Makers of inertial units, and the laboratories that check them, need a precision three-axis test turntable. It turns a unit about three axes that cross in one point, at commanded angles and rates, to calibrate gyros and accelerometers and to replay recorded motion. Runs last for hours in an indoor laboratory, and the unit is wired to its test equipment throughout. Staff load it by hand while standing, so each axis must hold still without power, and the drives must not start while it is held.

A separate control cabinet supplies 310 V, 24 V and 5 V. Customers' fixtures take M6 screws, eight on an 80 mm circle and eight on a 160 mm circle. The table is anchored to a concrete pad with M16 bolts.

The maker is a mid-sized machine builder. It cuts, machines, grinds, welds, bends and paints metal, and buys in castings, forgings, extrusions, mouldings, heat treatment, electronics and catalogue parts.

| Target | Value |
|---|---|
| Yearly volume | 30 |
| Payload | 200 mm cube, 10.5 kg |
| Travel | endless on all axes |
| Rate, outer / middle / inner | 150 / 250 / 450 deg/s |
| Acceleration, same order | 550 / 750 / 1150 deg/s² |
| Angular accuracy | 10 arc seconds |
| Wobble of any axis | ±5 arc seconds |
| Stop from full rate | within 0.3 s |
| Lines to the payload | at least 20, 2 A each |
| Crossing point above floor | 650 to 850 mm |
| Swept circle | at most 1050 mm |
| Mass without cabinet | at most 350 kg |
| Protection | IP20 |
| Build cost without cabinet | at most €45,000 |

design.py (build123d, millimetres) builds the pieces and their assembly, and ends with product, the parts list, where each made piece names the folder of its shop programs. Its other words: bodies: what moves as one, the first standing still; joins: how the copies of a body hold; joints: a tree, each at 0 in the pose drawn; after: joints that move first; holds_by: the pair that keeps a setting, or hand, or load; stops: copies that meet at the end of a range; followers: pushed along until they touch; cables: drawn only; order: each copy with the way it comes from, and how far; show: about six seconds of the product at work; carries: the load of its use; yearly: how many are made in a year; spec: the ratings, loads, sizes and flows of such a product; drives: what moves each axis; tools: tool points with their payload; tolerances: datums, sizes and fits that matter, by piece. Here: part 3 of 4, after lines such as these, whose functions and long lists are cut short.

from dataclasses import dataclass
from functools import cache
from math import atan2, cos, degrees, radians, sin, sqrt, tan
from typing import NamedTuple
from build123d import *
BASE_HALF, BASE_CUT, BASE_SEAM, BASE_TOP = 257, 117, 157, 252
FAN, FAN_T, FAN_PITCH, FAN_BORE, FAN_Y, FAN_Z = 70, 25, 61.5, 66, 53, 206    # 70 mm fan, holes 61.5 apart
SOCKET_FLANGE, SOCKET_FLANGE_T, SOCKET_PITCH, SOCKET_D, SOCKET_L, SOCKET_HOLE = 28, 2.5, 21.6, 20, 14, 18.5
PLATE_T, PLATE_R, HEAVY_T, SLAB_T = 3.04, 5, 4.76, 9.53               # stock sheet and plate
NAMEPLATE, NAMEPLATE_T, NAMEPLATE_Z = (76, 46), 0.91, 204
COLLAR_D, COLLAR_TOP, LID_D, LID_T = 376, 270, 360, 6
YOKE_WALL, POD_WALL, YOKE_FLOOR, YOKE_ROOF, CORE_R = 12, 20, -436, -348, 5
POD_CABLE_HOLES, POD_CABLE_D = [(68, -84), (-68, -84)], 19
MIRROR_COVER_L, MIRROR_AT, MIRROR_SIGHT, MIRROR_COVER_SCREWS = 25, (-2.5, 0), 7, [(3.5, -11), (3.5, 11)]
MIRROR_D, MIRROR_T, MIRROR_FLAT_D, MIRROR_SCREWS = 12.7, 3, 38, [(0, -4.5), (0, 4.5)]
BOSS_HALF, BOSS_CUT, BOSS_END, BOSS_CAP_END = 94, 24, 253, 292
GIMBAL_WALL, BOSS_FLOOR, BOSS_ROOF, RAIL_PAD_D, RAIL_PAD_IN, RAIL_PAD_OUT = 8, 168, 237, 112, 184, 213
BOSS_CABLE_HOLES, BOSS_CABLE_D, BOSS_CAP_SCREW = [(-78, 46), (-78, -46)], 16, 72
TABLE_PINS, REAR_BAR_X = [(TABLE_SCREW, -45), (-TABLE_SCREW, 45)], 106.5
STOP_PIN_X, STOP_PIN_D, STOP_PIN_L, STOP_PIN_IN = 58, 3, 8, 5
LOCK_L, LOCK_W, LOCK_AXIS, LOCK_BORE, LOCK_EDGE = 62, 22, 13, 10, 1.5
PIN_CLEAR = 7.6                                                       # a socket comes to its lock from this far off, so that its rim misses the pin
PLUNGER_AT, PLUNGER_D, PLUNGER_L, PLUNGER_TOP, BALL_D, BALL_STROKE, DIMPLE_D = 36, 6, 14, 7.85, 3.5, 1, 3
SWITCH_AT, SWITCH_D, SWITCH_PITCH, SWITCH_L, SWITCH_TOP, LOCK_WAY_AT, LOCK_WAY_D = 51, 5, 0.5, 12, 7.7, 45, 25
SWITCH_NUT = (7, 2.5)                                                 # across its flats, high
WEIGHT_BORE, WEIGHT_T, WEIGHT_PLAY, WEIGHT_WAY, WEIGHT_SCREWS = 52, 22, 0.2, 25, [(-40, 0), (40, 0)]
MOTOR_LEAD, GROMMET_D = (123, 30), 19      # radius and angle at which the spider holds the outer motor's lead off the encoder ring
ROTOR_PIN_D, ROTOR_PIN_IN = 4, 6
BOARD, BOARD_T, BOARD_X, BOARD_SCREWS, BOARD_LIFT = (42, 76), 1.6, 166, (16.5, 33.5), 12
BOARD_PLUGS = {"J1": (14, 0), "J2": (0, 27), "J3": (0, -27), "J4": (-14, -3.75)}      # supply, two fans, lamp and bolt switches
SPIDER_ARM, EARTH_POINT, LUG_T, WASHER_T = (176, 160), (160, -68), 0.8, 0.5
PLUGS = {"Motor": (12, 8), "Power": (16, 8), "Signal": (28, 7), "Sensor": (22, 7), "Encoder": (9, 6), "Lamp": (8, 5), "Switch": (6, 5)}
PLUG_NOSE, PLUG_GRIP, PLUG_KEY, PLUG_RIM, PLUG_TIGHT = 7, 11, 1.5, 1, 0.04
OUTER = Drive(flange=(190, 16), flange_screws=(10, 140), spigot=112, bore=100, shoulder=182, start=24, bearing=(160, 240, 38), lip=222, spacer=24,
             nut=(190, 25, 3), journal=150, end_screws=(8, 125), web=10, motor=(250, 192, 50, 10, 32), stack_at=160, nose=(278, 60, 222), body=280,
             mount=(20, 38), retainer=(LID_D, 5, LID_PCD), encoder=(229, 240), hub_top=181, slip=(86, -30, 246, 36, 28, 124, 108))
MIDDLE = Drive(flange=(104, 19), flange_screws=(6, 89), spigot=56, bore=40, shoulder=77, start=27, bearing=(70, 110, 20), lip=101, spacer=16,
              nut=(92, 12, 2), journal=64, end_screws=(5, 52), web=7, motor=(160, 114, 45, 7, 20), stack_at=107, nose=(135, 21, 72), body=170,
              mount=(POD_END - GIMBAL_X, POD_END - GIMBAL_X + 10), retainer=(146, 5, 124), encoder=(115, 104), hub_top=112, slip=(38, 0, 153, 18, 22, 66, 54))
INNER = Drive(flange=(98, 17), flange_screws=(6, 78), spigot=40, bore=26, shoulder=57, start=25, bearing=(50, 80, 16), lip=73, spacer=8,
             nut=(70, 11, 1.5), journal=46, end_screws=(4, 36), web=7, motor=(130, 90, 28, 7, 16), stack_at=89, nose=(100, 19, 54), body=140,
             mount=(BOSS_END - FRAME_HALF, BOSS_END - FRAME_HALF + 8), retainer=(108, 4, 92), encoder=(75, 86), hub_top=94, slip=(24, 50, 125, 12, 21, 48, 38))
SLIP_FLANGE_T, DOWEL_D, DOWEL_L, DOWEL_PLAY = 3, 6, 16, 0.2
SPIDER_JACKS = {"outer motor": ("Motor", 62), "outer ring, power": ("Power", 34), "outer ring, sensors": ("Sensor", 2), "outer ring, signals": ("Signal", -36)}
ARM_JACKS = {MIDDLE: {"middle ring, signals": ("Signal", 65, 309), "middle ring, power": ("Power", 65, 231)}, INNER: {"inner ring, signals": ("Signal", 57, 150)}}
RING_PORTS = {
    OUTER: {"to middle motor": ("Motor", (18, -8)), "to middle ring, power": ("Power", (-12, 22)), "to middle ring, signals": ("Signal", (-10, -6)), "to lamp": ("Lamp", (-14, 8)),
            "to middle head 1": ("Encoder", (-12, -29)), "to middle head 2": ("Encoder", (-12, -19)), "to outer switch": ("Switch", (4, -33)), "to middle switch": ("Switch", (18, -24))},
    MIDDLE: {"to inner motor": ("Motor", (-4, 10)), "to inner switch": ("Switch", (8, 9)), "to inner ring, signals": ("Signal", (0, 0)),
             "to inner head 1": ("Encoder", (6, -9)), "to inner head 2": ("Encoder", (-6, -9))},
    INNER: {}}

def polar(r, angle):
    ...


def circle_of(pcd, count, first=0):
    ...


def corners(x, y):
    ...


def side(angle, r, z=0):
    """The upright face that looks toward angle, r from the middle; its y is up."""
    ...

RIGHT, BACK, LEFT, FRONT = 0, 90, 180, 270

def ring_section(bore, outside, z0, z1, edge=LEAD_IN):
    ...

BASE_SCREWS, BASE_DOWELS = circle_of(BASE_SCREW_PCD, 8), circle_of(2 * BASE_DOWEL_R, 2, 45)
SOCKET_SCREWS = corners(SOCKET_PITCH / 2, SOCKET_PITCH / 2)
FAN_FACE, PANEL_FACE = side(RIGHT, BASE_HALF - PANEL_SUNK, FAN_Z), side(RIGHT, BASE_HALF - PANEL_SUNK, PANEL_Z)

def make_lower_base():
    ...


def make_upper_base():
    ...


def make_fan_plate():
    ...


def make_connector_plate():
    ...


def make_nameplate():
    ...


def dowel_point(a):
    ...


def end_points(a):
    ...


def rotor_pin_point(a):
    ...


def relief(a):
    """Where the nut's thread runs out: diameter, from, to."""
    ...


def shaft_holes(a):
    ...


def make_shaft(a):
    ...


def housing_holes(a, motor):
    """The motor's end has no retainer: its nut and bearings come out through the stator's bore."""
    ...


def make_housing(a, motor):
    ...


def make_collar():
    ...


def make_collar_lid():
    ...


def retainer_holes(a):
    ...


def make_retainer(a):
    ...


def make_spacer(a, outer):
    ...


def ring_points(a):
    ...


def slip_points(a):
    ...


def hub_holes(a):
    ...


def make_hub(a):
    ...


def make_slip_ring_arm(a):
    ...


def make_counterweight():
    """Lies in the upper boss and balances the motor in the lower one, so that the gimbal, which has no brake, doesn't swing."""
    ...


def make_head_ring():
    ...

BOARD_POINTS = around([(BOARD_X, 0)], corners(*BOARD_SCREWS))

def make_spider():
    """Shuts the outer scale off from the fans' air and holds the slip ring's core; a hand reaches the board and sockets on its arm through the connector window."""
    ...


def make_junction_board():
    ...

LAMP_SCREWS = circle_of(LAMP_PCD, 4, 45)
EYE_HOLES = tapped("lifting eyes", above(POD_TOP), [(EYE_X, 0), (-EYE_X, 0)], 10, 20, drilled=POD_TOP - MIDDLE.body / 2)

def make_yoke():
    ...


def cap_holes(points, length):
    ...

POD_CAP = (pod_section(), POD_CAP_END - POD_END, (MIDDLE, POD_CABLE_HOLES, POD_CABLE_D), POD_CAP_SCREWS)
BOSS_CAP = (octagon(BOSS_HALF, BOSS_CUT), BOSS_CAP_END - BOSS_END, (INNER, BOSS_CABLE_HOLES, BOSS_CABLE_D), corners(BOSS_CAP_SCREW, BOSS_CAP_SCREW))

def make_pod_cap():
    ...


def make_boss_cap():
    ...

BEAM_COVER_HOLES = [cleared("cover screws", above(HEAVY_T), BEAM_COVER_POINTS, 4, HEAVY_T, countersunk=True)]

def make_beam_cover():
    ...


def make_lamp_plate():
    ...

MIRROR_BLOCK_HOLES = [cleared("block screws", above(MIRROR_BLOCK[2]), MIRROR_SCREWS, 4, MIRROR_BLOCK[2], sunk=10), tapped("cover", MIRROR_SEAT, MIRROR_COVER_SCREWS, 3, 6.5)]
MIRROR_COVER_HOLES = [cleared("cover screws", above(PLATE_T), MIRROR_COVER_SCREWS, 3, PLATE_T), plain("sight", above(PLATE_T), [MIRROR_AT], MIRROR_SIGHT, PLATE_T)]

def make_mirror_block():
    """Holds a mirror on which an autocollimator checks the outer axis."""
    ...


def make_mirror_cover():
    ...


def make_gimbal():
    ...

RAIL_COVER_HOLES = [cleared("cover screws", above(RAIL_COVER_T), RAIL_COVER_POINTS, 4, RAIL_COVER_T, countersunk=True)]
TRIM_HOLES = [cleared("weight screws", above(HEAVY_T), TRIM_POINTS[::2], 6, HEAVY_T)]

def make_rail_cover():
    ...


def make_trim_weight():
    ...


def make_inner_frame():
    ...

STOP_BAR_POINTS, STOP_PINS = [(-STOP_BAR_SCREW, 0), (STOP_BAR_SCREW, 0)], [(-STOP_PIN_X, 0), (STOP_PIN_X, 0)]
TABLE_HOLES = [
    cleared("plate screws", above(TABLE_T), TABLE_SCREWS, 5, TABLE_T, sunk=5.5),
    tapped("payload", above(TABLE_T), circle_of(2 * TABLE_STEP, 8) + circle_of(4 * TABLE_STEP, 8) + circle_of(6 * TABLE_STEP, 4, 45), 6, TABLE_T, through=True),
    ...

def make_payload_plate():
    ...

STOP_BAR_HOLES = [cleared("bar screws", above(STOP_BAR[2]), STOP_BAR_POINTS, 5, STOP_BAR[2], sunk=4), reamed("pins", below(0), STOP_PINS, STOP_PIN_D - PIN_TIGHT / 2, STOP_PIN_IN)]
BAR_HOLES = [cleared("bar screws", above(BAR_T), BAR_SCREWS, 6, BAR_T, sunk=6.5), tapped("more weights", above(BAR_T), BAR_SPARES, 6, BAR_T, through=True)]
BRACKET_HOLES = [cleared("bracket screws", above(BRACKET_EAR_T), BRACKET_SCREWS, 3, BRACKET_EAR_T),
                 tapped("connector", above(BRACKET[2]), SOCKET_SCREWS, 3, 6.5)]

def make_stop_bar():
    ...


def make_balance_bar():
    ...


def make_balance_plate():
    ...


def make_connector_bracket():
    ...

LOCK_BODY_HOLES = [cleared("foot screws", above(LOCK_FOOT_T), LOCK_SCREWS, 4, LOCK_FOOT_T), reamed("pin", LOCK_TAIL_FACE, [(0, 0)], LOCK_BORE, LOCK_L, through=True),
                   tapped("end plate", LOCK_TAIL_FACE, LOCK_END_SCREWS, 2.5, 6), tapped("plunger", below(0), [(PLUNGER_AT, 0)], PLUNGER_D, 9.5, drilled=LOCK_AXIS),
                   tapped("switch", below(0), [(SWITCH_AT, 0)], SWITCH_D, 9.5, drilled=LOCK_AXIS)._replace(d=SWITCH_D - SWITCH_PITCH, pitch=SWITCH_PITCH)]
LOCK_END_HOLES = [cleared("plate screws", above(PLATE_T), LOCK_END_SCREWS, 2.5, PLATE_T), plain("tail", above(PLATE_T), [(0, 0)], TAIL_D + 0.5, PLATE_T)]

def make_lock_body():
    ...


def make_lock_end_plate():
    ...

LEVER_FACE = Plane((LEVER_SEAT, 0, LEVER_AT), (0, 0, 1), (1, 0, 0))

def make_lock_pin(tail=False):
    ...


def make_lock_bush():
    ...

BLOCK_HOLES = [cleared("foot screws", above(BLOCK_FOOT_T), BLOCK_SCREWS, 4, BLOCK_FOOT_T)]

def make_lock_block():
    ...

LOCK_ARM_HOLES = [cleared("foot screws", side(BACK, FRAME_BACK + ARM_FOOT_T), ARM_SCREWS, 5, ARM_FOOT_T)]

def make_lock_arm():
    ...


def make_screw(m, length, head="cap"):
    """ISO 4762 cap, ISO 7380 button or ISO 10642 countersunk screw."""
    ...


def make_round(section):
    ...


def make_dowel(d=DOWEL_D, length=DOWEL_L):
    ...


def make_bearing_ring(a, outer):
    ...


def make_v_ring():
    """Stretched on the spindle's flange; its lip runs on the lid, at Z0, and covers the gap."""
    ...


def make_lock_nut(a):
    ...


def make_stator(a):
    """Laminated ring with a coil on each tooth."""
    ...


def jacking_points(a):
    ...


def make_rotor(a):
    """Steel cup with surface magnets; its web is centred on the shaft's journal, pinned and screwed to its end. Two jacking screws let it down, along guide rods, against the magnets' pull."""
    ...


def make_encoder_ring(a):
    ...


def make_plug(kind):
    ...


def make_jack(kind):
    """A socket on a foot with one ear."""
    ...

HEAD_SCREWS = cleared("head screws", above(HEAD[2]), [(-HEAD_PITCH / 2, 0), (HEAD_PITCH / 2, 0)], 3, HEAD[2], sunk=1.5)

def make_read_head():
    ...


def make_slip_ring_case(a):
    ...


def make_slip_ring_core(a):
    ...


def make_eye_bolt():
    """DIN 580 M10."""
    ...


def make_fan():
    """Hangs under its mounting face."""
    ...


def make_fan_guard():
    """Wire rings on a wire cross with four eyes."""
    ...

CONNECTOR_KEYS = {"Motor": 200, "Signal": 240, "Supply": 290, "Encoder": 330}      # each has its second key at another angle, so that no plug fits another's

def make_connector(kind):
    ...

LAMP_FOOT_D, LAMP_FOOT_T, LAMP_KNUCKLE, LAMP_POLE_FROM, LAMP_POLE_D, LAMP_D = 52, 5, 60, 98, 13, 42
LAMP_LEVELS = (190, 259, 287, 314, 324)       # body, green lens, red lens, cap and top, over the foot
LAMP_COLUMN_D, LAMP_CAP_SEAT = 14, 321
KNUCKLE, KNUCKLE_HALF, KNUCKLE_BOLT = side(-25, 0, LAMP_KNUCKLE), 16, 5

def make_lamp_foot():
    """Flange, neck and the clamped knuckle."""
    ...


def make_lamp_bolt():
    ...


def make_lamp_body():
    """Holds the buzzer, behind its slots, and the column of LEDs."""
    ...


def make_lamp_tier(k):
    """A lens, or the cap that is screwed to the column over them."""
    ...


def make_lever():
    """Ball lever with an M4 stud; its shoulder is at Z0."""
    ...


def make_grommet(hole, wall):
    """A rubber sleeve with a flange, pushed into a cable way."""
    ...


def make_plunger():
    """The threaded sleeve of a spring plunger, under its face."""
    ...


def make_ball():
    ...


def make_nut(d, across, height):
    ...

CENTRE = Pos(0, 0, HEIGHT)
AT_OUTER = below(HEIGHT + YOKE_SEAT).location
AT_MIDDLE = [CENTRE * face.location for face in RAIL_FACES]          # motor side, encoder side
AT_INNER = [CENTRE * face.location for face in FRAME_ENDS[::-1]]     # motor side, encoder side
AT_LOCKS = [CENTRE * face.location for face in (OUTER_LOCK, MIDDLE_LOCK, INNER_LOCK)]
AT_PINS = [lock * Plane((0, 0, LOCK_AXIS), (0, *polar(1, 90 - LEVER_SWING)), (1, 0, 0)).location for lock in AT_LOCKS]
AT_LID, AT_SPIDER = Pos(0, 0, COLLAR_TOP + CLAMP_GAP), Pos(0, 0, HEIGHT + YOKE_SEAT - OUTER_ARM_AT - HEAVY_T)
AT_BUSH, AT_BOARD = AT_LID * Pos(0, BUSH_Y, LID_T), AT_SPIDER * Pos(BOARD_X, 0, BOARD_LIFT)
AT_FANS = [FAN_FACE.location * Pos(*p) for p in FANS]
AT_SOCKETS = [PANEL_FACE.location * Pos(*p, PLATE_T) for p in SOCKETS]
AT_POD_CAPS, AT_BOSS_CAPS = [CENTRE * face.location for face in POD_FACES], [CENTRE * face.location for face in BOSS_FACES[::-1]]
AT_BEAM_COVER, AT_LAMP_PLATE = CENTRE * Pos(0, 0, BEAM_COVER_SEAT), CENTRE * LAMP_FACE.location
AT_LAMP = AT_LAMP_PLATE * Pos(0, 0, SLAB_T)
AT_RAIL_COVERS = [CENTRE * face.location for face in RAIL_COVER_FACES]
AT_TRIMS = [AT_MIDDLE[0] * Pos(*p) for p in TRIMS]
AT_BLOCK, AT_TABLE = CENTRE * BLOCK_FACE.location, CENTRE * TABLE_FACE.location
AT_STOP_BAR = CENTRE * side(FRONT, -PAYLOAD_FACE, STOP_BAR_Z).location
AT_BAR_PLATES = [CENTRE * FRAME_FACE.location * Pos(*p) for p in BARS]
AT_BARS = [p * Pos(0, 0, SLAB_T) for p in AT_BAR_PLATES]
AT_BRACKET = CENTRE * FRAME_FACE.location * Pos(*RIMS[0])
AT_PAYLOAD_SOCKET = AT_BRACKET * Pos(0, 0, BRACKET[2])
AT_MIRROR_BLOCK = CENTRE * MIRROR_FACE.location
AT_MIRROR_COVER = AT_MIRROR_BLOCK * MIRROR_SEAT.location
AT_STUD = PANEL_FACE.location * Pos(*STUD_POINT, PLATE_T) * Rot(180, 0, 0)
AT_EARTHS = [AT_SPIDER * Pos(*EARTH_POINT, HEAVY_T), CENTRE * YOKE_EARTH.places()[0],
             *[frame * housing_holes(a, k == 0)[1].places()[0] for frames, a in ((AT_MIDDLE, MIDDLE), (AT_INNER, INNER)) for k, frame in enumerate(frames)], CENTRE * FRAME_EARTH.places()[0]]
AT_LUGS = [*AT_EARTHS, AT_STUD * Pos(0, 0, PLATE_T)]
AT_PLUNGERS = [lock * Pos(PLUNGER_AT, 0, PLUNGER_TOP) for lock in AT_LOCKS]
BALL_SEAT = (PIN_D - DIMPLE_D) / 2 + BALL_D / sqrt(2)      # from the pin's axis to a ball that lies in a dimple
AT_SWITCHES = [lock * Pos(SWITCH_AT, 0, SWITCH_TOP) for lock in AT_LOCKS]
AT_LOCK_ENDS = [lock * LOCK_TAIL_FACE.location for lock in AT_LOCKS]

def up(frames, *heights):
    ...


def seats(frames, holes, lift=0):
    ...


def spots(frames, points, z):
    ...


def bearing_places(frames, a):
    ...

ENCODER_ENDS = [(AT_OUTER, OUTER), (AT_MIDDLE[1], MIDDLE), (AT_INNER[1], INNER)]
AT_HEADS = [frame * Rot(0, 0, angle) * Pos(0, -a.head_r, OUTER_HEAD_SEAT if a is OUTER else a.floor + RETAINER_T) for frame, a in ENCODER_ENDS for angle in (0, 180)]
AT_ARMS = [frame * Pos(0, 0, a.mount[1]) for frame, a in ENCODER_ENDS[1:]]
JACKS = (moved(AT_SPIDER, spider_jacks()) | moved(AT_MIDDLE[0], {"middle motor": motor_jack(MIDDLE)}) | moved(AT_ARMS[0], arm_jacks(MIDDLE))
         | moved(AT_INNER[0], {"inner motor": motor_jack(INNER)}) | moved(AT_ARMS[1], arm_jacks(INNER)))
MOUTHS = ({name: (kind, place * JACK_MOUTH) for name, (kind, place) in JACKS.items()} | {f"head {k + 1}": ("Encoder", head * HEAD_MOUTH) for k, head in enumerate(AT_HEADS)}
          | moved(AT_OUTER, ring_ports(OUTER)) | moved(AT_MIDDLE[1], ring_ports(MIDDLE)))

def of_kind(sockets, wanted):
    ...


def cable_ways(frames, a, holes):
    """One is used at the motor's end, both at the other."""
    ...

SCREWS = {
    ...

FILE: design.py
    "Beam cover screw": (4, 12, "flush", seats([AT_BEAM_COVER], BEAM_COVER_HOLES[0])),
    "Lamp screw": (4, 20, "button", spots([AT_LAMP], LAMP_SCREWS, LAMP_FOOT_T)),
    "Lamp cap screw": (3, 16, "button", up([AT_LAMP], LAMP_CAP_SEAT)),
    "Mirror block screw": (4, 25, "cap", seats([AT_MIRROR_BLOCK], MIRROR_BLOCK_HOLES[0])),
    "Mirror cover screw": (3, 8, "button", seats([AT_MIRROR_COVER], MIRROR_COVER_HOLES[0])),
    "Middle trunnion screw": (6, 25, "cap", seats(AT_MIDDLE, shaft_holes(MIDDLE)[0])),
    "Middle housing screw": (5, 20, "cap", seats(AT_MIDDLE, housing_holes(MIDDLE, False)[0])),
    "Middle retainer screw": (5, 14, "cap", seats(AT_MIDDLE[1:], retainer_holes(MIDDLE)[0])),
    "Middle rotor screw": (5, 16, "cap", spots(AT_MIDDLE[:1], end_points(MIDDLE), MIDDLE.end + MIDDLE.web)),
    "Middle hub screw": (5, 16, "cap", seats(AT_MIDDLE[1:], hub_holes(MIDDLE)[0])),
    "Inner trunnion screw": (6, 25, "cap", seats(AT_INNER, shaft_holes(INNER)[0])),
    "Inner housing screw": (5, 20, "cap", seats(AT_INNER, housing_holes(INNER, False)[0])),
    "Inner retainer screw": (4, 12, "cap", seats(AT_INNER[1:], retainer_holes(INNER)[0])),
    "Inner rotor screw": (4, 16, "cap", spots(AT_INNER[:1], end_points(INNER), INNER.end + INNER.web)),
    "Inner hub screw": (4, 16, "cap", seats(AT_INNER[1:], hub_holes(INNER)[0])),
    "Encoder screw": (3, 10, "cap", [p for frame, a in ENCODER_ENDS for p in spots([frame], ring_points(a), a.encoder[1] + 5)]),
    "Slip ring screw": (3, 8, "cap", [p for frame, a in ENCODER_ENDS for p in spots([frame], slip_points(a), a.hub_top + SLIP_FLANGE_T)]),
    "Read head screw": (3, 25, "cap", seats(AT_HEADS, HEAD_SCREWS)),
    "Arm screw": (4, 10, "cap", [p for frame, a in ENCODER_ENDS[1:] for p in spots([frame], circle_of(a.mount_pcd, 2), a.mount[1] + PLATE_T)]),
    "Counterweight screw": (4, 10, "cap", spots(AT_INNER[1:], WEIGHT_SCREWS, INNER.mount[1] + PLATE_T)),
    "Pod cap screw": (5, 25, "cap", seats(AT_POD_CAPS, cap_holes(POD_CAP[3], POD_CAP[1])[0])),
    "Boss cap screw": (5, 25, "cap", seats(AT_BOSS_CAPS, cap_holes(BOSS_CAP[3], BOSS_CAP[1])[0])),
    "Rail cover screw": (4, 10, "flush", seats(AT_RAIL_COVERS, RAIL_COVER_HOLES[0])),
    "Trim screw": (6, 14, "cap", seats(AT_TRIMS, TRIM_HOLES[0])),
    "Block screw": (4, 12, "cap", seats([AT_BLOCK], BLOCK_HOLES[0])),
    "Lock screw": (4, 12, "cap", seats(AT_LOCKS, LOCK_BODY_HOLES[0])),
    "Lock end screw": (2.5, 8, "button", seats(AT_LOCK_ENDS, LOCK_END_HOLES[0])),
    "Plate screw": (5, 20, "cap", seats([AT_TABLE], TABLE_HOLES[0])),
    "Stop bar screw": (5, 10, "cap", seats([AT_STOP_BAR], STOP_BAR_HOLES[0])),
    "Bar screw": (6, 25, "cap", seats(AT_BARS, BAR_HOLES[0])),
    "Bracket screw": (3, 10, "cap", seats([AT_BRACKET], BRACKET_HOLES[0])),
    "Payload connector screw": (3, 8, "button", spots([AT_PAYLOAD_SOCKET], SOCKET_SCREWS, SOCKET_FLANGE_T)),
    "Lock arm screw": (5, 16, "cap", seats([CENTRE], LOCK_ARM_HOLES[0])),
}


def screws(name):
    m, length, head, places = SCREWS[name]
    return placed(places, make_screw(m, length, head))


def placed(places, piece):
    return [place * piece for place in places]


if __name__ == "__main__":
    dowel, pin = make_dowel(), make_lock_pin()
    lock_body, connector = make_lock_body(), make_connector("Signal")
    assembly = Compound(children=[
        Pos() * make_lower_base(),  # Lower base-1
        Pos() * make_upper_base(),  # Upper base-1
        *placed(spots([Pos()], BASE_DOWELS, BASE_SEAM - DOWEL_L / 2), dowel),  # Base dowel
        *placed(seats([CENTRE], EYE_HOLES), make_eye_bolt()),  # Lifting eye
        *placed(spots([Pos()], BASE_SCREWS, BASE_TOP), make_round([(0, -1), (7.5, -1), (7.5, -8), (9.1, -8, 0.6), (9.1, 0), (10, 0), (10, 1, 0.6), (0, 1)])),  # Hole plug
        side(FRONT, BASE_HALF, NAMEPLATE_Z).location * make_nameplate(),  # Nameplate-1
        FAN_FACE.location * make_fan_plate(),  # Fan plate-1
        *placed(AT_FANS, make_fan()),  # Fan
        *placed(up(AT_FANS, PLATE_T), make_fan_guard()),  # Fan guard
        PANEL_FACE.location * make_connector_plate(),  # Connector plate-1

        AT_SOCKETS[0] * make_connector("Motor"),  # Motor connector-1
        AT_SOCKETS[1] * connector,  # Signal connector-1
        AT_SOCKETS[2] * make_connector("Supply"),  # Supply connector-1
        AT_SOCKETS[3] * make_connector("Encoder"),  # Encoder connector-1
        AT_STUD * make_round([(0, 0), (2, 0), (2, 12, 0.48), (0, 12)]),  # Earth stud-1
        AT_LUGS[-1] * Pos(0, 0, WASHER_T + LUG_T) * make_nut(4, 7, 3.2),  # Earth nut-1
        AT_OUTER * make_collar(),  # Collar-1
        AT_LID * make_collar_lid(),  # Collar lid-1
        AT_BUSH * make_lock_bush(),  # Lock bush-1
        AT_OUTER * make_shaft(OUTER),  # Spindle-1
        AT_LID * Pos(0, 0, LID_T) * make_v_ring(),  # V-ring-1
        *placed(spots([AT_OUTER], rotor_pin_point(OUTER), OUTER.end - ROTOR_PIN_IN), make_dowel(ROTOR_PIN_D, 24)),  # Spindle pin
        *placed(bearing_places([AT_OUTER], OUTER), make_bearing_ring(OUTER, False)),  # Outer axis bearing inner ring
        *placed(bearing_places([AT_OUTER], OUTER), make_bearing_ring(OUTER, True)),  # Outer axis bearing outer ring
        *placed(up([AT_OUTER], OUTER.start + OUTER.bearing[2]), make_spacer(OUTER, False)),  # Spindle spacer
        *placed(up([AT_OUTER], OUTER.start + OUTER.bearing[2]), make_spacer(OUTER, True)),  # Collar spacer
        *placed(up([AT_OUTER], OUTER.top), make_lock_nut(OUTER)),  # Outer lock nut
        *placed(up([AT_OUTER], OUTER.stack_at), make_stator(OUTER)),  # Outer stator
        AT_OUTER * make_rotor(OUTER),  # Outer rotor-1
        AT_OUTER * make_hub(OUTER),  # Outer encoder hub-1
        *placed(up([AT_OUTER], OUTER.encoder[1]), make_encoder_ring(OUTER)),  # Outer encoder ring
        AT_OUTER * make_slip_ring_case(OUTER),  # Outer slip ring case-1
        AT_OUTER * Rot(0, 0, 180) * make_slip_ring_core(OUTER),  # Outer slip ring core-1
        AT_OUTER * make_head_ring(),  # Head ring-1
        AT_SPIDER * make_spider(),  # Spider-1
        AT_SPIDER * Pos(*polar(*MOTOR_LEAD)) * Rot(180, 0, 0) * make_grommet(GROMMET_D, HEAVY_T),  # Spider grommet-1
        *placed(up(AT_LUGS, WASHER_T), make_round(ring_section(4.3, 8, 0, LUG_T, 0.1))),  # Earth lug
        *placed(AT_LUGS, make_round(ring_section(4.3, 8, 0, WASHER_T, 0.1))),  # Toothed washer
        *placed(spots([AT_SPIDER], BOARD_POINTS, 0), make_round([(1.5, 0), (2.1, 0), (2.1, BOARD_LIFT), (1.5, BOARD_LIFT)])),  # Standoff
        AT_BOARD * make_junction_board(),  # Junction board-1
        *placed(AT_HEADS, make_read_head()),  # Read head
        *placed(of_kind(JACKS, "Motor"), make_jack("Motor")),  # Motor socket
        *placed(of_kind(JACKS, "Power"), make_jack("Power")),  # Power socket
        *placed(of_kind(JACKS, "Signal"), make_jack("Signal")),  # Signal socket
        *placed(of_kind(JACKS, "Sensor"), make_jack("Sensor")),  # Sensor socket
        *placed(of_kind(MOUTHS, "Motor"), make_plug("Motor")),  # Motor plug
        *placed(of_kind(MOUTHS, "Power"), make_plug("Power")),  # Power plug
        *placed(of_kind(MOUTHS, "Signal"), make_plug("Signal")),  # Signal plug
        *placed(of_kind(MOUTHS, "Sensor"), make_plug("Sensor")),  # Sensor plug
        *placed(of_kind(MOUTHS, "Encoder"), make_plug("Encoder")),  # Encoder plug
        *placed(of_kind(MOUTHS, "Lamp"), make_plug("Lamp")),  # Lamp plug
        *placed(of_kind(MOUTHS, "Switch"), make_plug("Switch")),  # Switch plug
        CENTRE * make_yoke(),  # Yoke-1
        *placed(spots([AT_OUTER], dowel_point(OUTER), -DOWEL_L / 2), dowel),  # Spindle dowel
        AT_BEAM_COVER * make_beam_cover(),  # Beam cover-1
        *placed(AT_POD_CAPS, make_pod_cap()),  # Pod cap
        AT_MIRROR_BLOCK * make_mirror_block(),  # Mirror block-1
        AT_MIRROR_COVER * Pos(*MIRROR_AT, -MIRROR_T) * make_round([(0, 0), (MIRROR_D / 2, 0, 0.2), (MIRROR_D / 2, MIRROR_T, 0.2), (0, MIRROR_T)]),  # Mirror-1
        AT_MIRROR_COVER * make_mirror_cover(),  # Mirror cover-1
        AT_LAMP_PLATE * make_lamp_plate(),  # Lamp plate-1
        AT_LAMP * make_lamp_foot(),  # Lamp foot-1
        AT_LAMP * KNUCKLE.location * make_lamp_bolt(),  # Lamp bolt-1
        AT_LAMP * make_round([(5, 84), (LAMP_POLE_D / 2, 84), (LAMP_POLE_D / 2, LAMP_LEVELS[0] + 10), (5, LAMP_LEVELS[0] + 10)]),  # Lamp pole-1
        AT_LAMP * make_lamp_body(),  # Lamp body-1
        AT_LAMP * make_lamp_tier(1),  # Green lens-1
        AT_LAMP * make_lamp_tier(2),  # Red lens-1
        AT_LAMP * make_lamp_tier(3),  # Lamp cap-1
        *placed(AT_MIDDLE, make_shaft(MIDDLE)),  # Middle trunnion
        *placed(spots(AT_MIDDLE, dowel_point(MIDDLE), -DOWEL_L / 2), dowel),  # Middle dowel
        *placed(spots(AT_MIDDLE, rotor_pin_point(MIDDLE), MIDDLE.end - ROTOR_PIN_IN), make_dowel(ROTOR_PIN_D, 12)),  # Middle trunnion pin
        AT_MIDDLE[0] * make_housing(MIDDLE, motor=True),  # Middle motor housing-1
        AT_MIDDLE[1] * make_housing(MIDDLE, motor=False),  # Middle housing-1
        *placed(cable_ways(AT_MIDDLE, MIDDLE, POD_CABLE_HOLES), make_grommet(POD_CABLE_D, POD_WALL)),  # Middle grommet
        *placed(bearing_places(AT_MIDDLE, MIDDLE), make_bearing_ring(MIDDLE, False)),  # Middle axis bearing inner ring
        *placed(bearing_places(AT_MIDDLE, MIDDLE), make_bearing_ring(MIDDLE, True)),  # Middle axis bearing outer ring
        *placed(up(AT_MIDDLE, MIDDLE.start + MIDDLE.bearing[2]), make_spacer(MIDDLE, False)),  # Middle shaft spacer
        *placed(up(AT_MIDDLE, MIDDLE.start + MIDDLE.bearing[2]), make_spacer(MIDDLE, True)),  # Middle housing spacer
        AT_MIDDLE[1] * make_retainer(MIDDLE),  # Middle retainer-1
        *placed(up(AT_MIDDLE, MIDDLE.top), make_lock_nut(MIDDLE)),  # Middle lock nut
        *placed(up(AT_MIDDLE[:1], MIDDLE.stack_at), make_stator(MIDDLE)),  # Middle stator
        AT_MIDDLE[0] * make_rotor(MIDDLE),  # Middle rotor-1
        AT_MIDDLE[1] * make_hub(MIDDLE),  # Middle encoder hub-1
        *placed(up(AT_MIDDLE[1:], MIDDLE.encoder[1]), make_encoder_ring(MIDDLE)),  # Middle encoder ring
        AT_MIDDLE[1] * make_slip_ring_case(MIDDLE),  # Middle slip ring case-1
        AT_MIDDLE[1] * make_slip_ring_core(MIDDLE),  # Middle slip ring core-1
        AT_ARMS[0] * make_slip_ring_arm(MIDDLE),  # Middle slip ring arm-1
        CENTRE * make_gimbal(),  # Gimbal-1
        *placed(AT_BOSS_CAPS, make_boss_cap()),  # Boss cap
        *placed(AT_RAIL_COVERS, make_rail_cover()),  # Rail cover
        *placed(AT_TRIMS, make_trim_weight()),  # Trim weight
        AT_BLOCK * make_lock_block(),  # Lock block-1
        *placed(AT_INNER, make_shaft(INNER)),  # Inner trunnion
        *placed(spots(AT_INNER, dowel_point(INNER), -DOWEL_L / 2), dowel),  # Inner dowel
        *placed(spots(AT_INNER, rotor_pin_point(INNER), INNER.end - ROTOR_PIN_IN), make_dowel(ROTOR_PIN_D, 12)),  # Inner trunnion pin
        AT_INNER[0] * make_housing(INNER, motor=True),  # Inner motor housing-1
        AT_INNER[1] * make_housing(INNER, motor=False),  # Inner housing-1
        *placed(cable_ways(AT_INNER, INNER, BOSS_CABLE_HOLES), make_grommet(BOSS_CABLE_D, BOSS_END - BOSS_ROOF)),  # Inner grommet
        *placed(bearing_places(AT_INNER, INNER), make_bearing_ring(INNER, False)),  # Inner axis bearing inner ring
        *placed(bearing_places(AT_INNER, INNER), make_bearing_ring(INNER, True)),  # Inner axis bearing outer ring
        *placed(up(AT_INNER, INNER.start + INNER.bearing[2]), make_spacer(INNER, False)),  # Inner shaft spacer
        *placed(up(AT_INNER, INNER.start + INNER.bearing[2]), make_spacer(INNER, True)),  # Inner housing spacer
        AT_INNER[1] * make_retainer(INNER),  # Inner retainer-1
        *placed(up(AT_INNER, INNER.top), make_lock_nut(INNER)),  # Inner lock nut
        *placed(up(AT_INNER[:1], INNER.stack_at), make_stator(INNER)),  # Inner stator
        AT_INNER[0] * make_rotor(INNER),  # Inner rotor-1
        AT_INNER[1] * make_hub(INNER),  # Inner encoder hub-1
        *placed(up(AT_INNER[1:], INNER.encoder[1]), make_encoder_ring(INNER)),  # Inner encoder ring
        AT_INNER[1] * make_slip_ring_case(INNER),  # Inner slip ring case-1
        AT_INNER[1] * make_slip_ring_core(INNER),  # Inner slip ring core-1
        AT_ARMS[1] * make_slip_ring_arm(INNER),  # Inner slip ring arm-1
        AT_ARMS[1] * make_counterweight(),  # Counterweight-1
        CENTRE * make_inner_frame(),  # Inner frame-1
        AT_TABLE * make_payload_plate(),  # Payload plate-1
        *placed(spots([AT_TABLE], TABLE_PINS, -DOWEL_L / 2), dowel),  # Plate dowel
        AT_STOP_BAR * make_stop_bar(),  # Stop bar-1
        *placed(spots([AT_STOP_BAR], STOP_PINS, STOP_PIN_IN - STOP_PIN_L), make_dowel(STOP_PIN_D, STOP_PIN_L)),  # Stop bar pin
        *placed(AT_BAR_PLATES, make_balance_plate()),  # Balance plate
        *placed(AT_BARS, make_balance_bar()),  # Balance bar
        AT_BRACKET * make_connector_bracket(),  # Connector bracket-1
        AT_PAYLOAD_SOCKET * connector,  # Payload connector-1
        AT_PAYLOAD_SOCKET * make_round([(9.9, 6), (12, 6), (12, 18, 1), (2.5, 18), (2.5, 20), (0, 20), (0, SOCKET_L), (9.9, SOCKET_L)]),  # Dust cap-1
        CENTRE * make_lock_arm(),  # Lock arm-1
        AT_LOCKS[0] * lock_body,  # Outer lock body-1
        AT_LOCKS[1] * lock_body,  # Middle lock body-1
        AT_LOCKS[2] * lock_body,  # Inner lock body-1
        *placed(AT_LOCK_ENDS, make_lock_end_plate()),  # Lock end plate
        *placed(AT_PINS[::2], pin),  # Lock pin
        AT_PINS[1] * make_lock_pin(tail=True),  # Long lock pin-1
        *placed([p * LEVER_FACE.location for p in AT_PINS], make_lever()),  # Lock lever
        *placed(AT_PLUNGERS, make_plunger()),  # Plunger
        *placed(spots(AT_LOCKS, [(PLUNGER_AT, 0)], LOCK_AXIS - BALL_SEAT), make_ball()),  # Plunger ball
        *placed(AT_SWITCHES, make_round([(0, -SWITCH_L), (SWITCH_D / 2, -SWITCH_L, 0.4), (SWITCH_D / 2, 0, 0.4), (0, 0)])),  # Bolt switch
        *placed(spots(AT_LOCKS, [(SWITCH_AT, 0)], -SWITCH_NUT[1]), Rot(0, 0, 30) * make_nut(SWITCH_D, *SWITCH_NUT)),  # Switch nut
        *screws("Base screw"),  # Base screw
        *screws("Collar screw"),  # Collar screw
        *screws("Lid screw"),  # Lid screw
        *screws("Bush screw"),  # Bush screw
        *screws("Outer hub screw"),  # Outer hub screw
        *screws("Head ring screw"),  # Head ring screw
        *screws("Spider screw"),  # Spider screw
        *screws("Socket screw"),  # Socket screw
        *screws("Earth screw"),  # Earth screw
        *screws("Board screw"),  # Board screw
        *screws("Fan screw"),  # Fan screw
        *screws("Fan plate screw"),  # Fan plate screw
        *screws("Panel screw"),  # Panel screw
        *screws("Connector screw"),  # Connector screw
        *screws("Yoke screw"),  # Yoke screw
        *screws("Beam cover screw"),  # Beam cover screw
        *screws("Lamp screw"),  # Lamp screw
        *screws("Lamp cap screw"),  # Lamp cap screw
        *screws("Mirror block screw"),  # Mirror block screw
        *screws("Mirror cover screw"),  # Mirror cover screw
        *screws("Middle trunnion screw"),  # Middle trunnion screw
        *screws("Middle housing screw"),  # Middle housing screw
        *screws("Middle retainer screw"),  # Middle retainer screw
        *screws("Middle rotor screw"),  # Middle rotor screw
        *screws("Middle hub screw"),  # Middle hub screw
        *screws("Inner trunnion screw"),  # Inner trunnion screw
        *screws("Inner housing screw"),  # Inner housing screw
        *screws("Inner retainer screw"),  # Inner retainer screw
        *screws("Inner rotor screw"),  # Inner rotor screw
        *screws("Inner hub screw"),  # Inner hub screw
        *screws("Encoder screw"),  # Encoder screw
        *screws("Slip ring screw"),  # Slip ring screw
        *screws("Read head screw"),  # Read head screw
        *screws("Arm screw"),  # Arm screw
        *screws("Counterweight screw"),  # Counterweight screw
        *screws("Pod cap screw"),  # Pod cap screw
        *screws("Boss cap screw"),  # Boss cap screw
        *screws("Rail cover screw"),  # Rail cover screw
        *screws("Trim screw"),  # Trim screw
        *screws("Block screw"),  # Block screw
        *screws("Lock screw"),  # Lock screw
        *screws("Lock end screw"),  # Lock end screw
        *screws("Plate screw"),  # Plate screw
        *screws("Stop bar screw"),  # Stop bar screw
        *screws("Bar screw"),  # Bar screw
        *screws("Bracket screw"),  # Bracket screw
        *screws("Payload connector screw"),  # Payload connector screw
        *screws("Lock arm screw"),  # Lock arm screw
    ])


# ---------------------------------------------------------------- product
CREAM, BLACK, GREY = "#e3d3bf paint", "blackened steel", "#74737f paint"


def made(material, finish):
    return {"material": material, "finish": finish}


def bought(name, grams, material, finish, threads=()):
    return {"bought": name, "grams": grams, "material": material, "finish": finish, **({"threads": list(threads)} if threads else {})}


def thread(male, d, pitch, z0, z1, at=(0, 0)):
    return {"male": male, "d": d, "pitch": pitch, "from": [*at, z0], "to": [*at, z1]}


def some(name, first=1, last=None):
    return [f"{name}-{k}" for k in range(first, (last or len(SCREWS[name][3])) + 1)]


def share(name, k, parts):
    """The k-th of so many equal shares of a kind of screw."""
    n = len(SCREWS[name][3]) // parts
    return some(name, k * n + 1, (k + 1) * n)


def ones(*names, k=1):
    return [f"{name}-{k}" for name in names]


IRON, CAST_ALU, ALU, SHEET_ALU, STEEL, ALLOY, MILD, STAINLESS = ("cast iron", "aluminium A356", "aluminium 6061-T6", "aluminium 5052-H32", "steel C45",
                                                                  "alloy steel 42CrMo4", "mild steel S235", "stainless steel 303")
PIECES = {
    "Lower base": made(IRON, CREAM), "Upper base": made(IRON, CREAM), "Collar": made(IRON, CREAM), "Collar lid": made(STEEL, CREAM), "Lock bush": made(STEEL, CREAM),
    "Nameplate": made(SHEET_ALU, "black paint"), "Fan plate": made(SHEET_ALU, GREY), "Connector plate": made(SHEET_ALU, GREY),
    "Spindle": made(ALLOY, BLACK), "Spindle spacer": made(STEEL, "steel"), "Collar spacer": made(STEEL, "steel"), "Outer encoder hub": made(ALU, "aluminium"),
    "Head ring": made(STEEL, BLACK), "Spider": made(MILD, "zinc steel"), "Junction board": made("FR4", "green plastic"),
    "Yoke": made(CAST_ALU, CREAM), "Beam cover": made(SHEET_ALU, CREAM), "Pod cap": made(ALU, CREAM), "Lamp plate": made(SHEET_ALU, CREAM),
    "Gimbal": made(CAST_ALU, CREAM), "Boss cap": made(ALU, CREAM), "Rail cover": made(SHEET_ALU, CREAM), "Trim weight": made(MILD, BLACK),
    "Inner frame": made(ALU, CREAM), "Payload plate": made(ALU, "#8b878d paint"), "Stop bar": made(ALU, "#8b878d paint"),
    "Balance bar": made(STEEL, BLACK), "Balance plate": made(MILD, "zinc steel"), "Connector bracket": made(ALU, "aluminium"),
    "Lock arm": made(STEEL, BLACK), "Lock block": made(STEEL, "nickel"), "Lock end plate": made("stainless steel 304", "stainless steel"),
    "Outer lock body": made(STEEL, "#5d595e paint"), "Middle lock body": made(STEEL, "nickel"), "Inner lock body": made(STEEL, BLACK),
    "Lock pin": made("stainless steel 420", "stainless steel"), "Long lock pin": made("stainless steel 420", "stainless steel"), "Counterweight": made(STEEL, BLACK),
    "Mirror block": made(STEEL, BLACK), "Mirror cover": made(MILD, BLACK)}
for size in ("Middle", "Inner"):
    PIECES |= {f"{size} trunnion": made(ALLOY, BLACK), f"{size} housing": made(STEEL, BLACK), f"{size} retainer": made(STEEL, BLACK),
               f"{size} shaft spacer": made(STEEL, "steel"), f"{size} housing spacer": made(STEEL, "steel"),
               f"{size} encoder hub": made(ALU, "aluminium"), f"{size} slip ring arm": made(MILD, "zinc steel"), f"{size} motor housing": made(STEEL, BLACK)}
for name, piece in PIECES.items():
    piece["folder"] = name.lower().replace(" ", "_")
for name, a in (("Spindle", OUTER), ("Middle trunnion", MIDDLE), ("Inner trunnion", INNER)):
    PIECES[name]["threads"] = [thread(True, a.bearing[0], a.nut[2], relief(a)[2], a.thread_end)]

# Catalogue parts of each drive: bearing, its grams; nut; motor's rating, stator, rotor; encoder ring; slip ring's circuits, its grams
for size, a, bearing, rings, nut, nut_g, rating, stator_g, rotor_g, ring_g, circuits, slip_g in (
        ("Outer", OUTER, 7032, 5100, "KML32", 1400, "60 N m, 150 peak, 310 V 12 A", 8500, 4300, 310, "8 x 10 A, 56 x 3 A", 2700),
        ("Middle", MIDDLE, 7014, 600, "KM14", 240, "18 N m, 48 peak, 310 V 5 A", 3500, 1400, 140, "4 x 5 A, 42 x 3 A", 400),
        ("Inner", INNER, 7010, 260, "KM10", 140, "5 N m, 12 peak, 310 V 2 A", 1600, 650, 80, "26 x 3 A", 95)):
    bearing_name = f"angular contact ball bearing {bearing} AC P4 2RZ, sealed and greased, {' x '.join(map(str, a.bearing))}"
    motor_name = f"frameless torque motor {a.motor[0]} x {a.motor[2]}, {a.motor[4]} poles, {rating}, with thermistor"
    slip_name = f"slip ring, {circuits}, gold on gold, {a.slip[0]} across"
    PIECES |= {
        f"{size} axis bearing inner ring": bought(bearing_name, 0.55 * rings, "bearing steel 100Cr6", "steel"),
        f"{size} axis bearing outer ring": bought(bearing_name, 0.45 * rings, "bearing steel 100Cr6", "steel"),
        f"{size} lock nut": bought(f"shaft lock nut M{a.bearing[0]}x{a.nut[2]} with axial locking grub screws, sizes as {nut}", nut_g, STEEL, BLACK, [thread(False, a.bearing[0], a.nut[2], 0, a.nut[1])]),
        f"{size} stator": bought(motor_name, stator_g, "copper", "copper"),
        f"{size} rotor": bought(motor_name, rotor_g, STEEL, "nickel", [thread(False, 4, 0.7, a.end + a.web, a.end, p) for p in jacking_points(a)]),
        f"{size} encoder ring": bought(f"absolute optical scale ring {a.encoder[0]} across", ring_g, STAINLESS, "stainless steel"),
        f"{size} slip ring case": bought(slip_name, 0.65 * slip_g, ALU, "#30343a paint"), f"{size} slip ring core": bought(slip_name, 0.35 * slip_g, "brass C360", "brass")}
PLUG_RATINGS = {"Motor": "4 poles 13 A 600 V and 2 of 1 A", "Power": "8 poles 7.5 A 600 V", "Signal": "44 poles 3 A", "Sensor": "31 poles 1 A", "Encoder": "8 poles 1 A", "Lamp": "4 poles 1 A", "Switch": "3 poles 1 A"}
PLUNGER = "spring plunger with ball GN 615 M6, stainless, heavy spring, 25 N"
LAMP = "LED tower lamp 24 V 3 W, red and green with buzzer, on a pole with a hinged foot"
PIECES |= {
    **{f"{where} dowel": {"bought": f"ISO2338 {DOWEL_D}x{DOWEL_L}"} for where in ("Base", "Spindle", "Middle", "Inner", "Plate")},
    "Spindle pin": {"bought": f"ISO2338 {ROTOR_PIN_D}x24"}, **{f"{size} trunnion pin": {"bought": f"ISO2338 {ROTOR_PIN_D}x12"} for size in ("Middle", "Inner")},
    "Stop bar pin": {"bought": f"ISO2338 {STOP_PIN_D}x{STOP_PIN_L}"},
    **{name: {"bought": f"{ {'cap': 'ISO4762', 'button': 'ISO7380', 'flush': 'ISO10642'}[head]} M{m}x{length}", "finish": CREAM if head == "flush" else "stainless steel"}
       for name, (m, length, head, _) in SCREWS.items()},
    "Lifting eye": bought("eye bolt DIN 580 M10", 110, STEEL, BLACK, [thread(True, 10, 1.5, 0, -17)]),
    "Hole plug": bought("ribbed push-in hole plug for 18", 1, "LDPE", "#e3d3bf plastic"),
    "Fan": bought("fan 70 x 70 x 25, 24 V 2.4 W, with M4 inserts", 70, "PBT-GF30", "black plastic", [thread(False, 4, 0.7, 0, -FAN_T, p) for p in corners(FAN_PITCH / 2, FAN_PITCH / 2)]),
    "Fan guard": bought("wire finger guard for a 70 mm fan", 14, MILD, "chrome"),
    "Motor connector": bought("round flange receptacle, key W, 12 poles, 4 of 13 A and 8 of 7.5 A, 600 V", 30, ALU, "#202124 paint"),
    "Signal connector": bought("round flange receptacle, key X, 26 poles 5 A", 25, ALU, "#202124 paint"),
    "Supply connector": bought("round flange receptacle, key Y, 7 poles 5 A", 25, ALU, "#202124 paint"),
    "Encoder connector": bought("round flange receptacle, key Z, 37 poles 2 A", 25, ALU, "#202124 paint"),
    "Payload connector": bought("round flange receptacle, key X, 26 poles 5 A, for the test unit", 25, ALU, "#202124 paint"),
    **{f"{kind} plug": bought(f"keyed latching plug, {rating}", round(PLUGS[kind][0] * PLUGS[kind][1] / 30), "PA6-GF30 V0", "#d8d4c8 plastic") for kind, rating in PLUG_RATINGS.items()},
    **{f"{kind} socket": bought(f"keyed socket with a mounting ear, {PLUG_RATINGS[kind]}", round(PLUGS[kind][0] * PLUGS[kind][1] / 22), "PA6-GF30 V0", "black plastic") for kind, _ in JACKS.values()},
    "Dust cap": bought("push-on dust cap for a 20 mm receptacle", 3, "LDPE", "#9fb2cc plastic"),
    "Earth lug": bought("ring terminal M4, 2.5 mm2", 0.3, "copper", "tin"), "Toothed washer": bought("toothed lock washer DIN 6797 A4.3", 0.14, "spring steel", "zinc steel"),
    "Earth stud": {"bought": "STUD M4x12", "finish": GREY}, "Earth nut": {"bought": "ISO4032 M4"},      # the stud is clinched before painting, its thread masked
    "V-ring": bought("V-ring seal 190 A", 50, "rubber NBR", "black rubber"), "Mirror": bought("front-surface mirror 12.7 x 3", 1, "glass", "chrome"),
    "Standoff": {"bought": f"STANDOFF M3x{BOARD_LIFT}"},
    "Read head": bought("absolute optical read head with socket, 26 bit, 5 V 0.25 A", 20, ALU, "#2b2b2e paint"),
    "Lamp foot": bought(LAMP, 70, "PA6-GF30", "black plastic"), "Lamp pole": bought(LAMP, 20, ALU, "aluminium"), "Lamp bolt": bought(LAMP, 9, STAINLESS, "stainless steel"),
    "Lamp body": bought(LAMP, 70, "ABS", "white plastic", [thread(False, 3, 0.5, LAMP_LEVELS[3], LAMP_LEVELS[3] - 12)]),
    "Green lens": bought(LAMP, 25, "PC", "#0b7a55 plastic"), "Red lens": bought(LAMP, 25, "PC", "#b0182a plastic"), "Lamp cap": bought(LAMP, 8, "ABS", "white plastic"),
    "Lock lever": bought("ball lever M4, 36 long", 8, STAINLESS, "stainless steel", [thread(True, 4, 0.7, 0, -7)]),
    "Plunger": bought(PLUNGER, 2.2, STAINLESS, "stainless steel", [thread(True, PLUNGER_D, 1, 0, -PLUNGER_L)]), "Plunger ball": bought(PLUNGER, 0.17, "stainless steel 420", "stainless steel"),
    "Bolt switch": bought("inductive proximity switch M5 x 0.5, flush, range 1, 24 V, normally open", 1.5, STAINLESS, "stainless steel", [thread(True, SWITCH_D, SWITCH_PITCH, 0, -SWITCH_L)]),
    "Switch nut": bought("thin lock nut M5 x 0.5", 0.45, STAINLESS, "stainless steel", [thread(False, SWITCH_D, SWITCH_PITCH, 0, SWITCH_NUT[1])]),
    **{f"{where} grommet": bought(f"sleeve grommet for a hole of {d}", grams, "rubber EPDM", "black rubber") for where, d, grams in (("Spider", GROMMET_D, 1), ("Middle", POD_CABLE_D, 2.8), ("Inner", BOSS_CABLE_D, 1.9))}}
for name in ("Outer hub screw", "Middle rotor screw", "Inner rotor screw"):      # class 12.9: their friction holds over three times the motor's peak
    PIECES[name]["finish"] = BLACK
for name in ("Fan plate screw", "Panel screw", "Connector screw"):      # the plates on the base have black screws
    PIECES[name]["finish"] = BLACK


def copy_of(sockets, name, what):
    kind = sockets[name][0]
    return f"{kind} {what}-{[other for other in sockets if sockets[other][0] == kind].index(name) + 1}"


def plugs(*names):
    return [copy_of(MOUTHS, name, "plug") for name in names]


def jack_parts(name):
    return [copy_of(JACKS, name, "socket"), f"Socket screw-{list(JACKS).index(name) + 1}"]


def earth_parts(*numbers):
    return [c for k in numbers for c in ones("Toothed washer", "Earth lug", "Earth screw", k=k)]


def heads(k):
    return some("Read head", 2 * k + 1, 2 * k + 2)


def head_plugs(k):
    return plugs(f"head {2 * k + 1}", f"head {2 * k + 2}")


SIZES, DRIVES, PINS = ("Outer", "Middle", "Inner"), (OUTER, MIDDLE, INNER), ("Lock pin-1", "Long lock pin-1", "Lock pin-2")
LAMP_PARTS = ones("Lamp foot", "Lamp bolt", "Lamp pole", "Lamp body", "Green lens", "Red lens", "Lamp cap", "Lamp cap screw")


def fixed_side(size, k):
    """What stands with the two housings of the middle or the inner axis."""
    jacks = [f"{size.lower()} motor", *ARM_JACKS[DRIVES[k]]]
    return [*some(f"{size} axis bearing outer ring", 1, 4), *some(f"{size} housing spacer", 1, 2), *some(f"{size} grommet", 1, 3), *some(f"{size} housing screw"), *some(f"{size} retainer screw"),
            *[f"{size} {n}-1" for n in ("motor housing", "housing", "retainer", "stator", "slip ring core", "slip ring arm")], *share("Arm screw", k - 1, 2),
            *heads(k), *share("Read head screw", k, 3), *head_plugs(k), *[c for name in jacks for c in jack_parts(name)], *plugs(*jacks), *earth_parts(2 * k + 1, 2 * k + 2)]


def turning_side(size, k, ends):
    """What turns with a drive's shafts; the outer axis has one end, the others two."""
    return [*some(f"{size} axis bearing inner ring", 1, 2 * ends), *some(f"{size} lock nut", 1, ends), *some(f"{size} hub screw"), *plugs(*RING_PORTS[DRIVES[k]]),
            *ones(f"{size} rotor", f"{size} encoder hub", f"{size} encoder ring", f"{size} slip ring case"), *share("Encoder screw", k, 3), *share("Slip ring screw", k, 3),
            *([c for n in ("trunnion", "trunnion pin", "shaft spacer", "dowel") for c in some(f"{size} {n}", 1, 2)] + some(f"{size} trunnion screw") + some(f"{size} rotor screw") if ends == 2 else [])]


def lock_parts(k):
    return [f"{SIZES[k]} lock body-1", *ones("Lock end plate", "Plunger", "Bolt switch", "Switch nut", k=k + 1), *share("Lock screw", k, 3), *share("Lock end screw", k, 3)]


BODIES = {
    "base": ["Lower base-1"],
    "yoke": [*ones("Yoke", "Spindle", "Spindle spacer", "Spindle dowel", "Spindle pin", "V-ring", "Beam cover", "Lamp plate", "Mirror block", "Mirror", "Mirror cover"), *LAMP_PARTS, *earth_parts(2),
             *turning_side("Outer", 0, 1), *fixed_side("Middle", 1), *some("Pod cap", 1, 2), *some("Lifting eye", 1, 2), *lock_parts(0), *lock_parts(1),
             *[c for n in ("Yoke", "Beam cover", "Lamp", "Pod cap", "Mirror block", "Mirror cover") for c in some(f"{n} screw")]],
    "gimbal": [*ones("Gimbal", "Lock block", "Counterweight"), *turning_side("Middle", 1, 2), *fixed_side("Inner", 2), *some("Boss cap", 1, 2), *some("Rail cover", 1, 2), *some("Trim weight", 1, 2),
               *lock_parts(2), *[c for n in ("Counterweight", "Boss cap", "Rail cover", "Trim", "Block") for c in some(f"{n} screw")]],
    "frame": [*ones("Inner frame", "Payload plate", "Stop bar", "Connector bracket", "Payload connector", "Dust cap", "Lock arm"), *turning_side("Inner", 2, 2), *earth_parts(7),
              *[c for n in ("Balance plate", "Balance bar", "Plate dowel", "Stop bar pin") for c in some(n, 1, 2)],
              *[c for n in ("Plate", "Stop bar", "Bar", "Bracket", "Payload connector", "Lock arm") for c in some(f"{n} screw")]],
    **{f"{size.lower()} bolt": [PINS[k], f"Lock lever-{k + 1}"] for k, size in enumerate(SIZES)},
    **{f"{size.lower()} ball": [f"Plunger ball-{k + 1}"] for k, size in enumerate(SIZES)}}


def point(frame, x=0, y=0, z=0):
    return [round(v, 2) for v in (frame * Pos(x, y, z)).position]


def way(frame, x=0, y=0, z=1):
    return [round(v, 4) for v in (frame * Pos(x, y, z)).position - frame.position]


def put(copies, toward, travel=60):
    return {"put": [copies] if isinstance(copies, str) else list(copies), "from": list(toward), "travel": travel}


def group(name, steps, toward, travel):
    return [{"group": name, "steps": steps}, put("@" + name, toward, travel)]


def first(copy):
    return {"put": [copy]}


def bearing(size, k):
    return [f"{size} axis bearing outer ring-{k}", f"{size} axis bearing inner ring-{k}"]


def plug_steps(*names):
    return [put(plugs(name), way(MOUTHS[name][1]), PLUG_NOSE + 3) for name in names]


def jack_steps(*names):
    return [put(c, way(JACKS[name][1]), 20) for name in names for c in jack_parts(name)]


def earth_steps(k, travel=20):
    return [put(c, way(AT_EARTHS[k - 1]), travel) for c in earth_parts(k)]


def sensor_steps(size, k, out):
    a = DRIVES[k]
    return [put(f"{size} encoder hub-1", out, 120), put(some(f"{size} hub screw"), out, 120), put(f"{size} encoder ring-1", out, 80), put(share("Encoder screw", k, 3), out, 80),
            put(ones(f"{size} slip ring case", f"{size} slip ring core"), out, a.slip[2] - a.slip[1] + 20), put(share("Slip ring screw", k, 3), out, 100)]


def head_steps(k, out):
    return [put(heads(k), out, 80), put(share("Read head screw", k, 3), out, 80), put(head_plugs(k), out, 80)]


def end_steps(size, k, frames):
    """Both ends of the middle or inner axis, from outside: trunnions, the located end, the floating end with its stator glued in on the bench, then rotor and sensors."""
    (motor, out), name, jacks, steps = map(way, frames), size.lower(), ARM_JACKS[DRIVES[k]], []
    for n, side_out in enumerate((motor, out)):
        steps += [*group(f"{name} trunnion {n + 1}", [first(f"{size} trunnion-{n + 1}"), put(f"{size} trunnion pin-{n + 1}", side_out, 20)], side_out, 170),
                  put(share(f"{size} trunnion screw", n, 2), side_out, 170)]

    def pair(n, toward):
        return [put(share(f"{size} housing screw", n, 2), toward), put(bearing(size, 2 * n + 1), toward, 140), put(ones(f"{size} shaft spacer", f"{size} housing spacer", k=n + 1), toward, 130),
                put(bearing(size, 2 * n + 2), toward, 110), put(f"{size} lock nut-{n + 1}", toward, 90)]

    weight = [put("Counterweight-1", motor, 20), put(some("Counterweight screw"), out, 20)] * (size == "Inner")
    return [*steps, put(f"{size} housing-1", out, 150), *pair(1, out), put(f"{size} retainer-1", out, 90), put(some(f"{size} retainer screw"), out, 90),
            *group(f"{name} stator", [first(f"{size} motor housing-1"), put(f"{size} stator-1", motor, 80)], motor, 150), *pair(0, motor),
            put(f"{size} rotor-1", motor, 80), put(some(f"{size} rotor screw"), motor, 80), *jack_steps(f"{name} motor"), *sensor_steps(size, k, out), *head_steps(k, out),
            *group(f"{name} arm", [first(f"{size} slip ring arm-1"), *weight, *jack_steps(*jacks)], out, 50), put(share("Arm screw", k - 1, 2), out, 30),
            put(f"{size} grommet-1", motor, 40), put(some(f"{size} grommet", 2, 3), out, 40), *plug_steps(f"{name} motor", *jacks), *earth_steps(2 * k + 1), *earth_steps(2 * k + 2)]

def lock_steps(k):
    """The plunger is set to its depth with thread locker, the switch with its nut."""
    tail, normal, under, name = way(AT_PINS[k]), way(AT_LOCKS[k]), way(AT_LOCKS[k], z=-1), SIZES[k].lower()
    steps = [first(f"{SIZES[k]} lock body-1"), put(PINS[k], tail, 90), put(f"Lock lever-{k + 1}", way(AT_PINS[k], 1, 0, 0), 30), put(f"Lock end plate-{k + 1}", tail, 30),
             put(share("Lock end screw", k, 3), tail, 20), put(ones("Plunger", "Plunger ball", k=k + 1), under, 20), put(f"Bolt switch-{k + 1}", under, 20), put(f"Switch nut-{k + 1}", under, 20)]
    return [*group(f"{name} bolt", steps, normal, 50), put(share("Lock screw", k, 3), normal, 40)]


UP, DOWN, TO_RIGHT, TO_LEFT, TO_FRONT, TO_BACK = (0, 0, 1), (0, 0, -1), (1, 0, 0), (-1, 0, 0), (0, -1, 0), (0, 1, 0)
SPIDER_STEPS = [first("Spider-1"), put("Spider grommet-1", DOWN, 20), put(some("Standoff", 1, 4), DOWN, 20), put("Junction board-1", UP, 20), put(some("Board screw"), UP, 20),
                *earth_steps(1), *jack_steps(*SPIDER_JACKS)]
# The lock nut's socket doesn't pass the outer stator, which is therefore glued in once the nut is tight
OUTER_DRIVE_STEPS = [
    first("Upper base-1"), put("Collar-1", UP, 200), put(some("Collar screw"), UP),
    put(bearing("Outer", 2), UP, 120), put(ones("Spindle spacer", "Collar spacer"), UP, 80), put(bearing("Outer", 1), UP), put("Collar lid-1", UP, 20), put(some("Lid screw"), UP, 30),
    *group("spindle", [first("Spindle-1"), put("Spindle pin-1", DOWN, 20)], UP, 180), put("V-ring-1", UP, 20), put("Outer lock nut-1", DOWN, 110), put("Outer stator-1", DOWN, 80), put("Outer rotor-1", DOWN, 80),
    *sensor_steps("Outer", 0, DOWN), put("Head ring-1", DOWN, 40), put(some("Head ring screw"), DOWN), *head_steps(0, DOWN),
    *group("spider", SPIDER_STEPS, DOWN, 40), put(some("Spider screw"), DOWN), put("Lock bush-1", UP, 30), put(some("Bush screw"), UP, 30)]
FAN_STEPS = [first("Fan plate-1"), put(some("Fan", 1, 2), TO_LEFT, 20), put(some("Fan guard", 1, 2), TO_RIGHT, 20), put(some("Fan screw"), TO_RIGHT, 30)]
PANEL_STEPS = [first("Connector plate-1"), put("Earth stud-1", TO_RIGHT, 20), *[put(c, TO_LEFT, 20) for c in (*earth_parts(8)[:2], "Earth nut-1")],
               put([f"{kind} connector-1" for kind in CONNECTOR_KEYS], TO_RIGHT, 20), put(some("Connector screw"), TO_RIGHT, 30)]
FRAME_STEPS = [first("Inner frame-1"), put("Inner dowel-1", DOWN, 20), put("Inner dowel-2", UP, 20), put(some("Plate dowel", 1, 2), TO_BACK, 20), put("Payload plate-1", TO_BACK, 20),
               put(some("Plate screw"), TO_BACK, 30), *group("stop bar", [first("Stop bar-1"), put(some("Stop bar pin", 1, 2), TO_BACK, 20)], TO_FRONT, 140), put(some("Stop bar screw"), TO_FRONT, 140),
               put("Lock arm-1", TO_BACK), put(some("Lock arm screw"), TO_BACK, 70)]
# Each harness is laid before its cover goes on. Frame and gimbal lie on packing blocks while their trunnions go in.
GIMBAL_STEPS = [
    first("Gimbal-1"), put("Middle dowel-1", TO_RIGHT, 20), put("Middle dowel-2", TO_LEFT, 20), put("Rail cover-1", TO_LEFT, 20), put(share("Rail cover screw", 0, 2), TO_LEFT, 20), *lock_steps(2),
    {"group": "frame", "steps": FRAME_STEPS}, {"put": ["@frame"], "path": [[0, 0, PIN_CLEAR], [0, -200, 0]]},
    *end_steps("Inner", 2, AT_INNER), *earth_steps(7), put("Connector bracket-1", TO_FRONT, 20), put(some("Bracket screw"), TO_FRONT, 40),
    put("Payload connector-1", TO_FRONT, 20), put(some("Payload connector screw"), TO_FRONT, 30), put("Dust cap-1", TO_FRONT, 20),
    put("Boss cap-1", DOWN, 40), put(share("Boss cap screw", 0, 2), DOWN), put("Boss cap-2", UP, 40), put(share("Boss cap screw", 1, 2), UP),
    put(some("Trim weight", 1, 2), TO_RIGHT, 20), put(some("Trim screw"), TO_RIGHT, 20)]
ORDER = [
    first("Lower base-1"), put(some("Base dowel", 1, 2), UP, 20), *group("outer drive", OUTER_DRIVE_STEPS, UP, 160), put(some("Base screw"), UP, 120), put(some("Hole plug", 1, 8), UP, 20),
    *group("fans", FAN_STEPS, TO_RIGHT, 40), put(some("Fan plate screw"), TO_RIGHT, 20), *plug_steps(*SPIDER_JACKS), *group("connectors", PANEL_STEPS, TO_RIGHT, 20), put(some("Panel screw"), TO_RIGHT, 20),
    put("Nameplate-1", TO_FRONT, 20), put("Spindle dowel-1", UP, 20), *group("yoke", [first("Yoke-1"), *lock_steps(0)], UP, 60), put(some("Yoke screw"), UP, 160), *earth_steps(2, 130), *lock_steps(1),
    put("Lamp plate-1", UP, 20), put(LAMP_PARTS[:-1], UP, 20), put(LAMP_PARTS[-1], UP, 20), put(some("Lamp screw"), UP, 25), put(some("Lifting eye", 1, 2), UP, 30),
    *plug_steps(*RING_PORTS[OUTER]), put("Beam cover-1", UP, 20), put(some("Beam cover screw"), UP, 20),
    *group("gimbal", GIMBAL_STEPS, TO_FRONT, 260), *end_steps("Middle", 1, AT_MIDDLE), *[{"put": plugs(name), "path": [[75, 0, 0], [0, -150, 0]]} for name in RING_PORTS[MIDDLE]],
    put("Rail cover-2", TO_RIGHT, 20), put(share("Rail cover screw", 1, 2), TO_RIGHT, 20),      # with the frame turned a quarter, a driver reaches these from its bay
    put("Pod cap-1", TO_RIGHT), put(share("Pod cap screw", 0, 2), TO_RIGHT, 100), put("Pod cap-2", TO_LEFT), put(share("Pod cap screw", 1, 2), TO_LEFT, 100),
    {"put": ["Lock block-1"], "path": [[-PIN_CLEAR, 0, 0], [0, -60, 0]]}, put(some("Block screw"), TO_FRONT),
    put("Mirror block-1", TO_LEFT, 20), put(some("Mirror block screw"), TO_LEFT, 40), put("Mirror-1", TO_BACK, 20), put("Mirror cover-1", TO_BACK, 20), put(some("Mirror cover screw"), TO_BACK, 20),
    put(some("Balance plate", 1, 2), TO_FRONT, 40), put(some("Balance bar", 1, 2), TO_FRONT, 40), put(some("Bar screw"), TO_FRONT, 40)]

BEND, PLUG_H = 3.4, 7       # a bend's radius in cable diameters; a board plug's height


def cable(body, d, colour, *corners):
    """Straight runs from corner to corner, with a bend at each"""
    points = [Vector(*c) for c in corners]
    ways = [(b - a).normalized() for a, b in zip(points, points[1:])]
    through = [(points[0], ways[0])]
    for p, a, b in zip(points[1:], ways, ways[1:]):
        lead = BEND * d * tan(radians(a.get_angle(b) / 2))
        through += [(p - a * lead, a), (p + b * lead, b)]
    return {"d": d, "finish": f"{colour} plastic", "through": [[body, [round(v, 2) for v in p], [round(v, 4) for v in w]] for p, w in [*through, (points[-1], ways[-1])]]}


def about(frame, *corners):
    return [point(frame, *c) for c in corners]


def from_socket(k, y, z, run):
    return about(AT_SOCKETS[k], (y, z, -9), (y, z, -9 - run))


def to_board(name, rise):
    return about(AT_BOARD, (*BOARD_PLUGS[name], BOARD_T + PLUG_H + rise), (*BOARD_PLUGS[name], BOARD_T + PLUG_H))
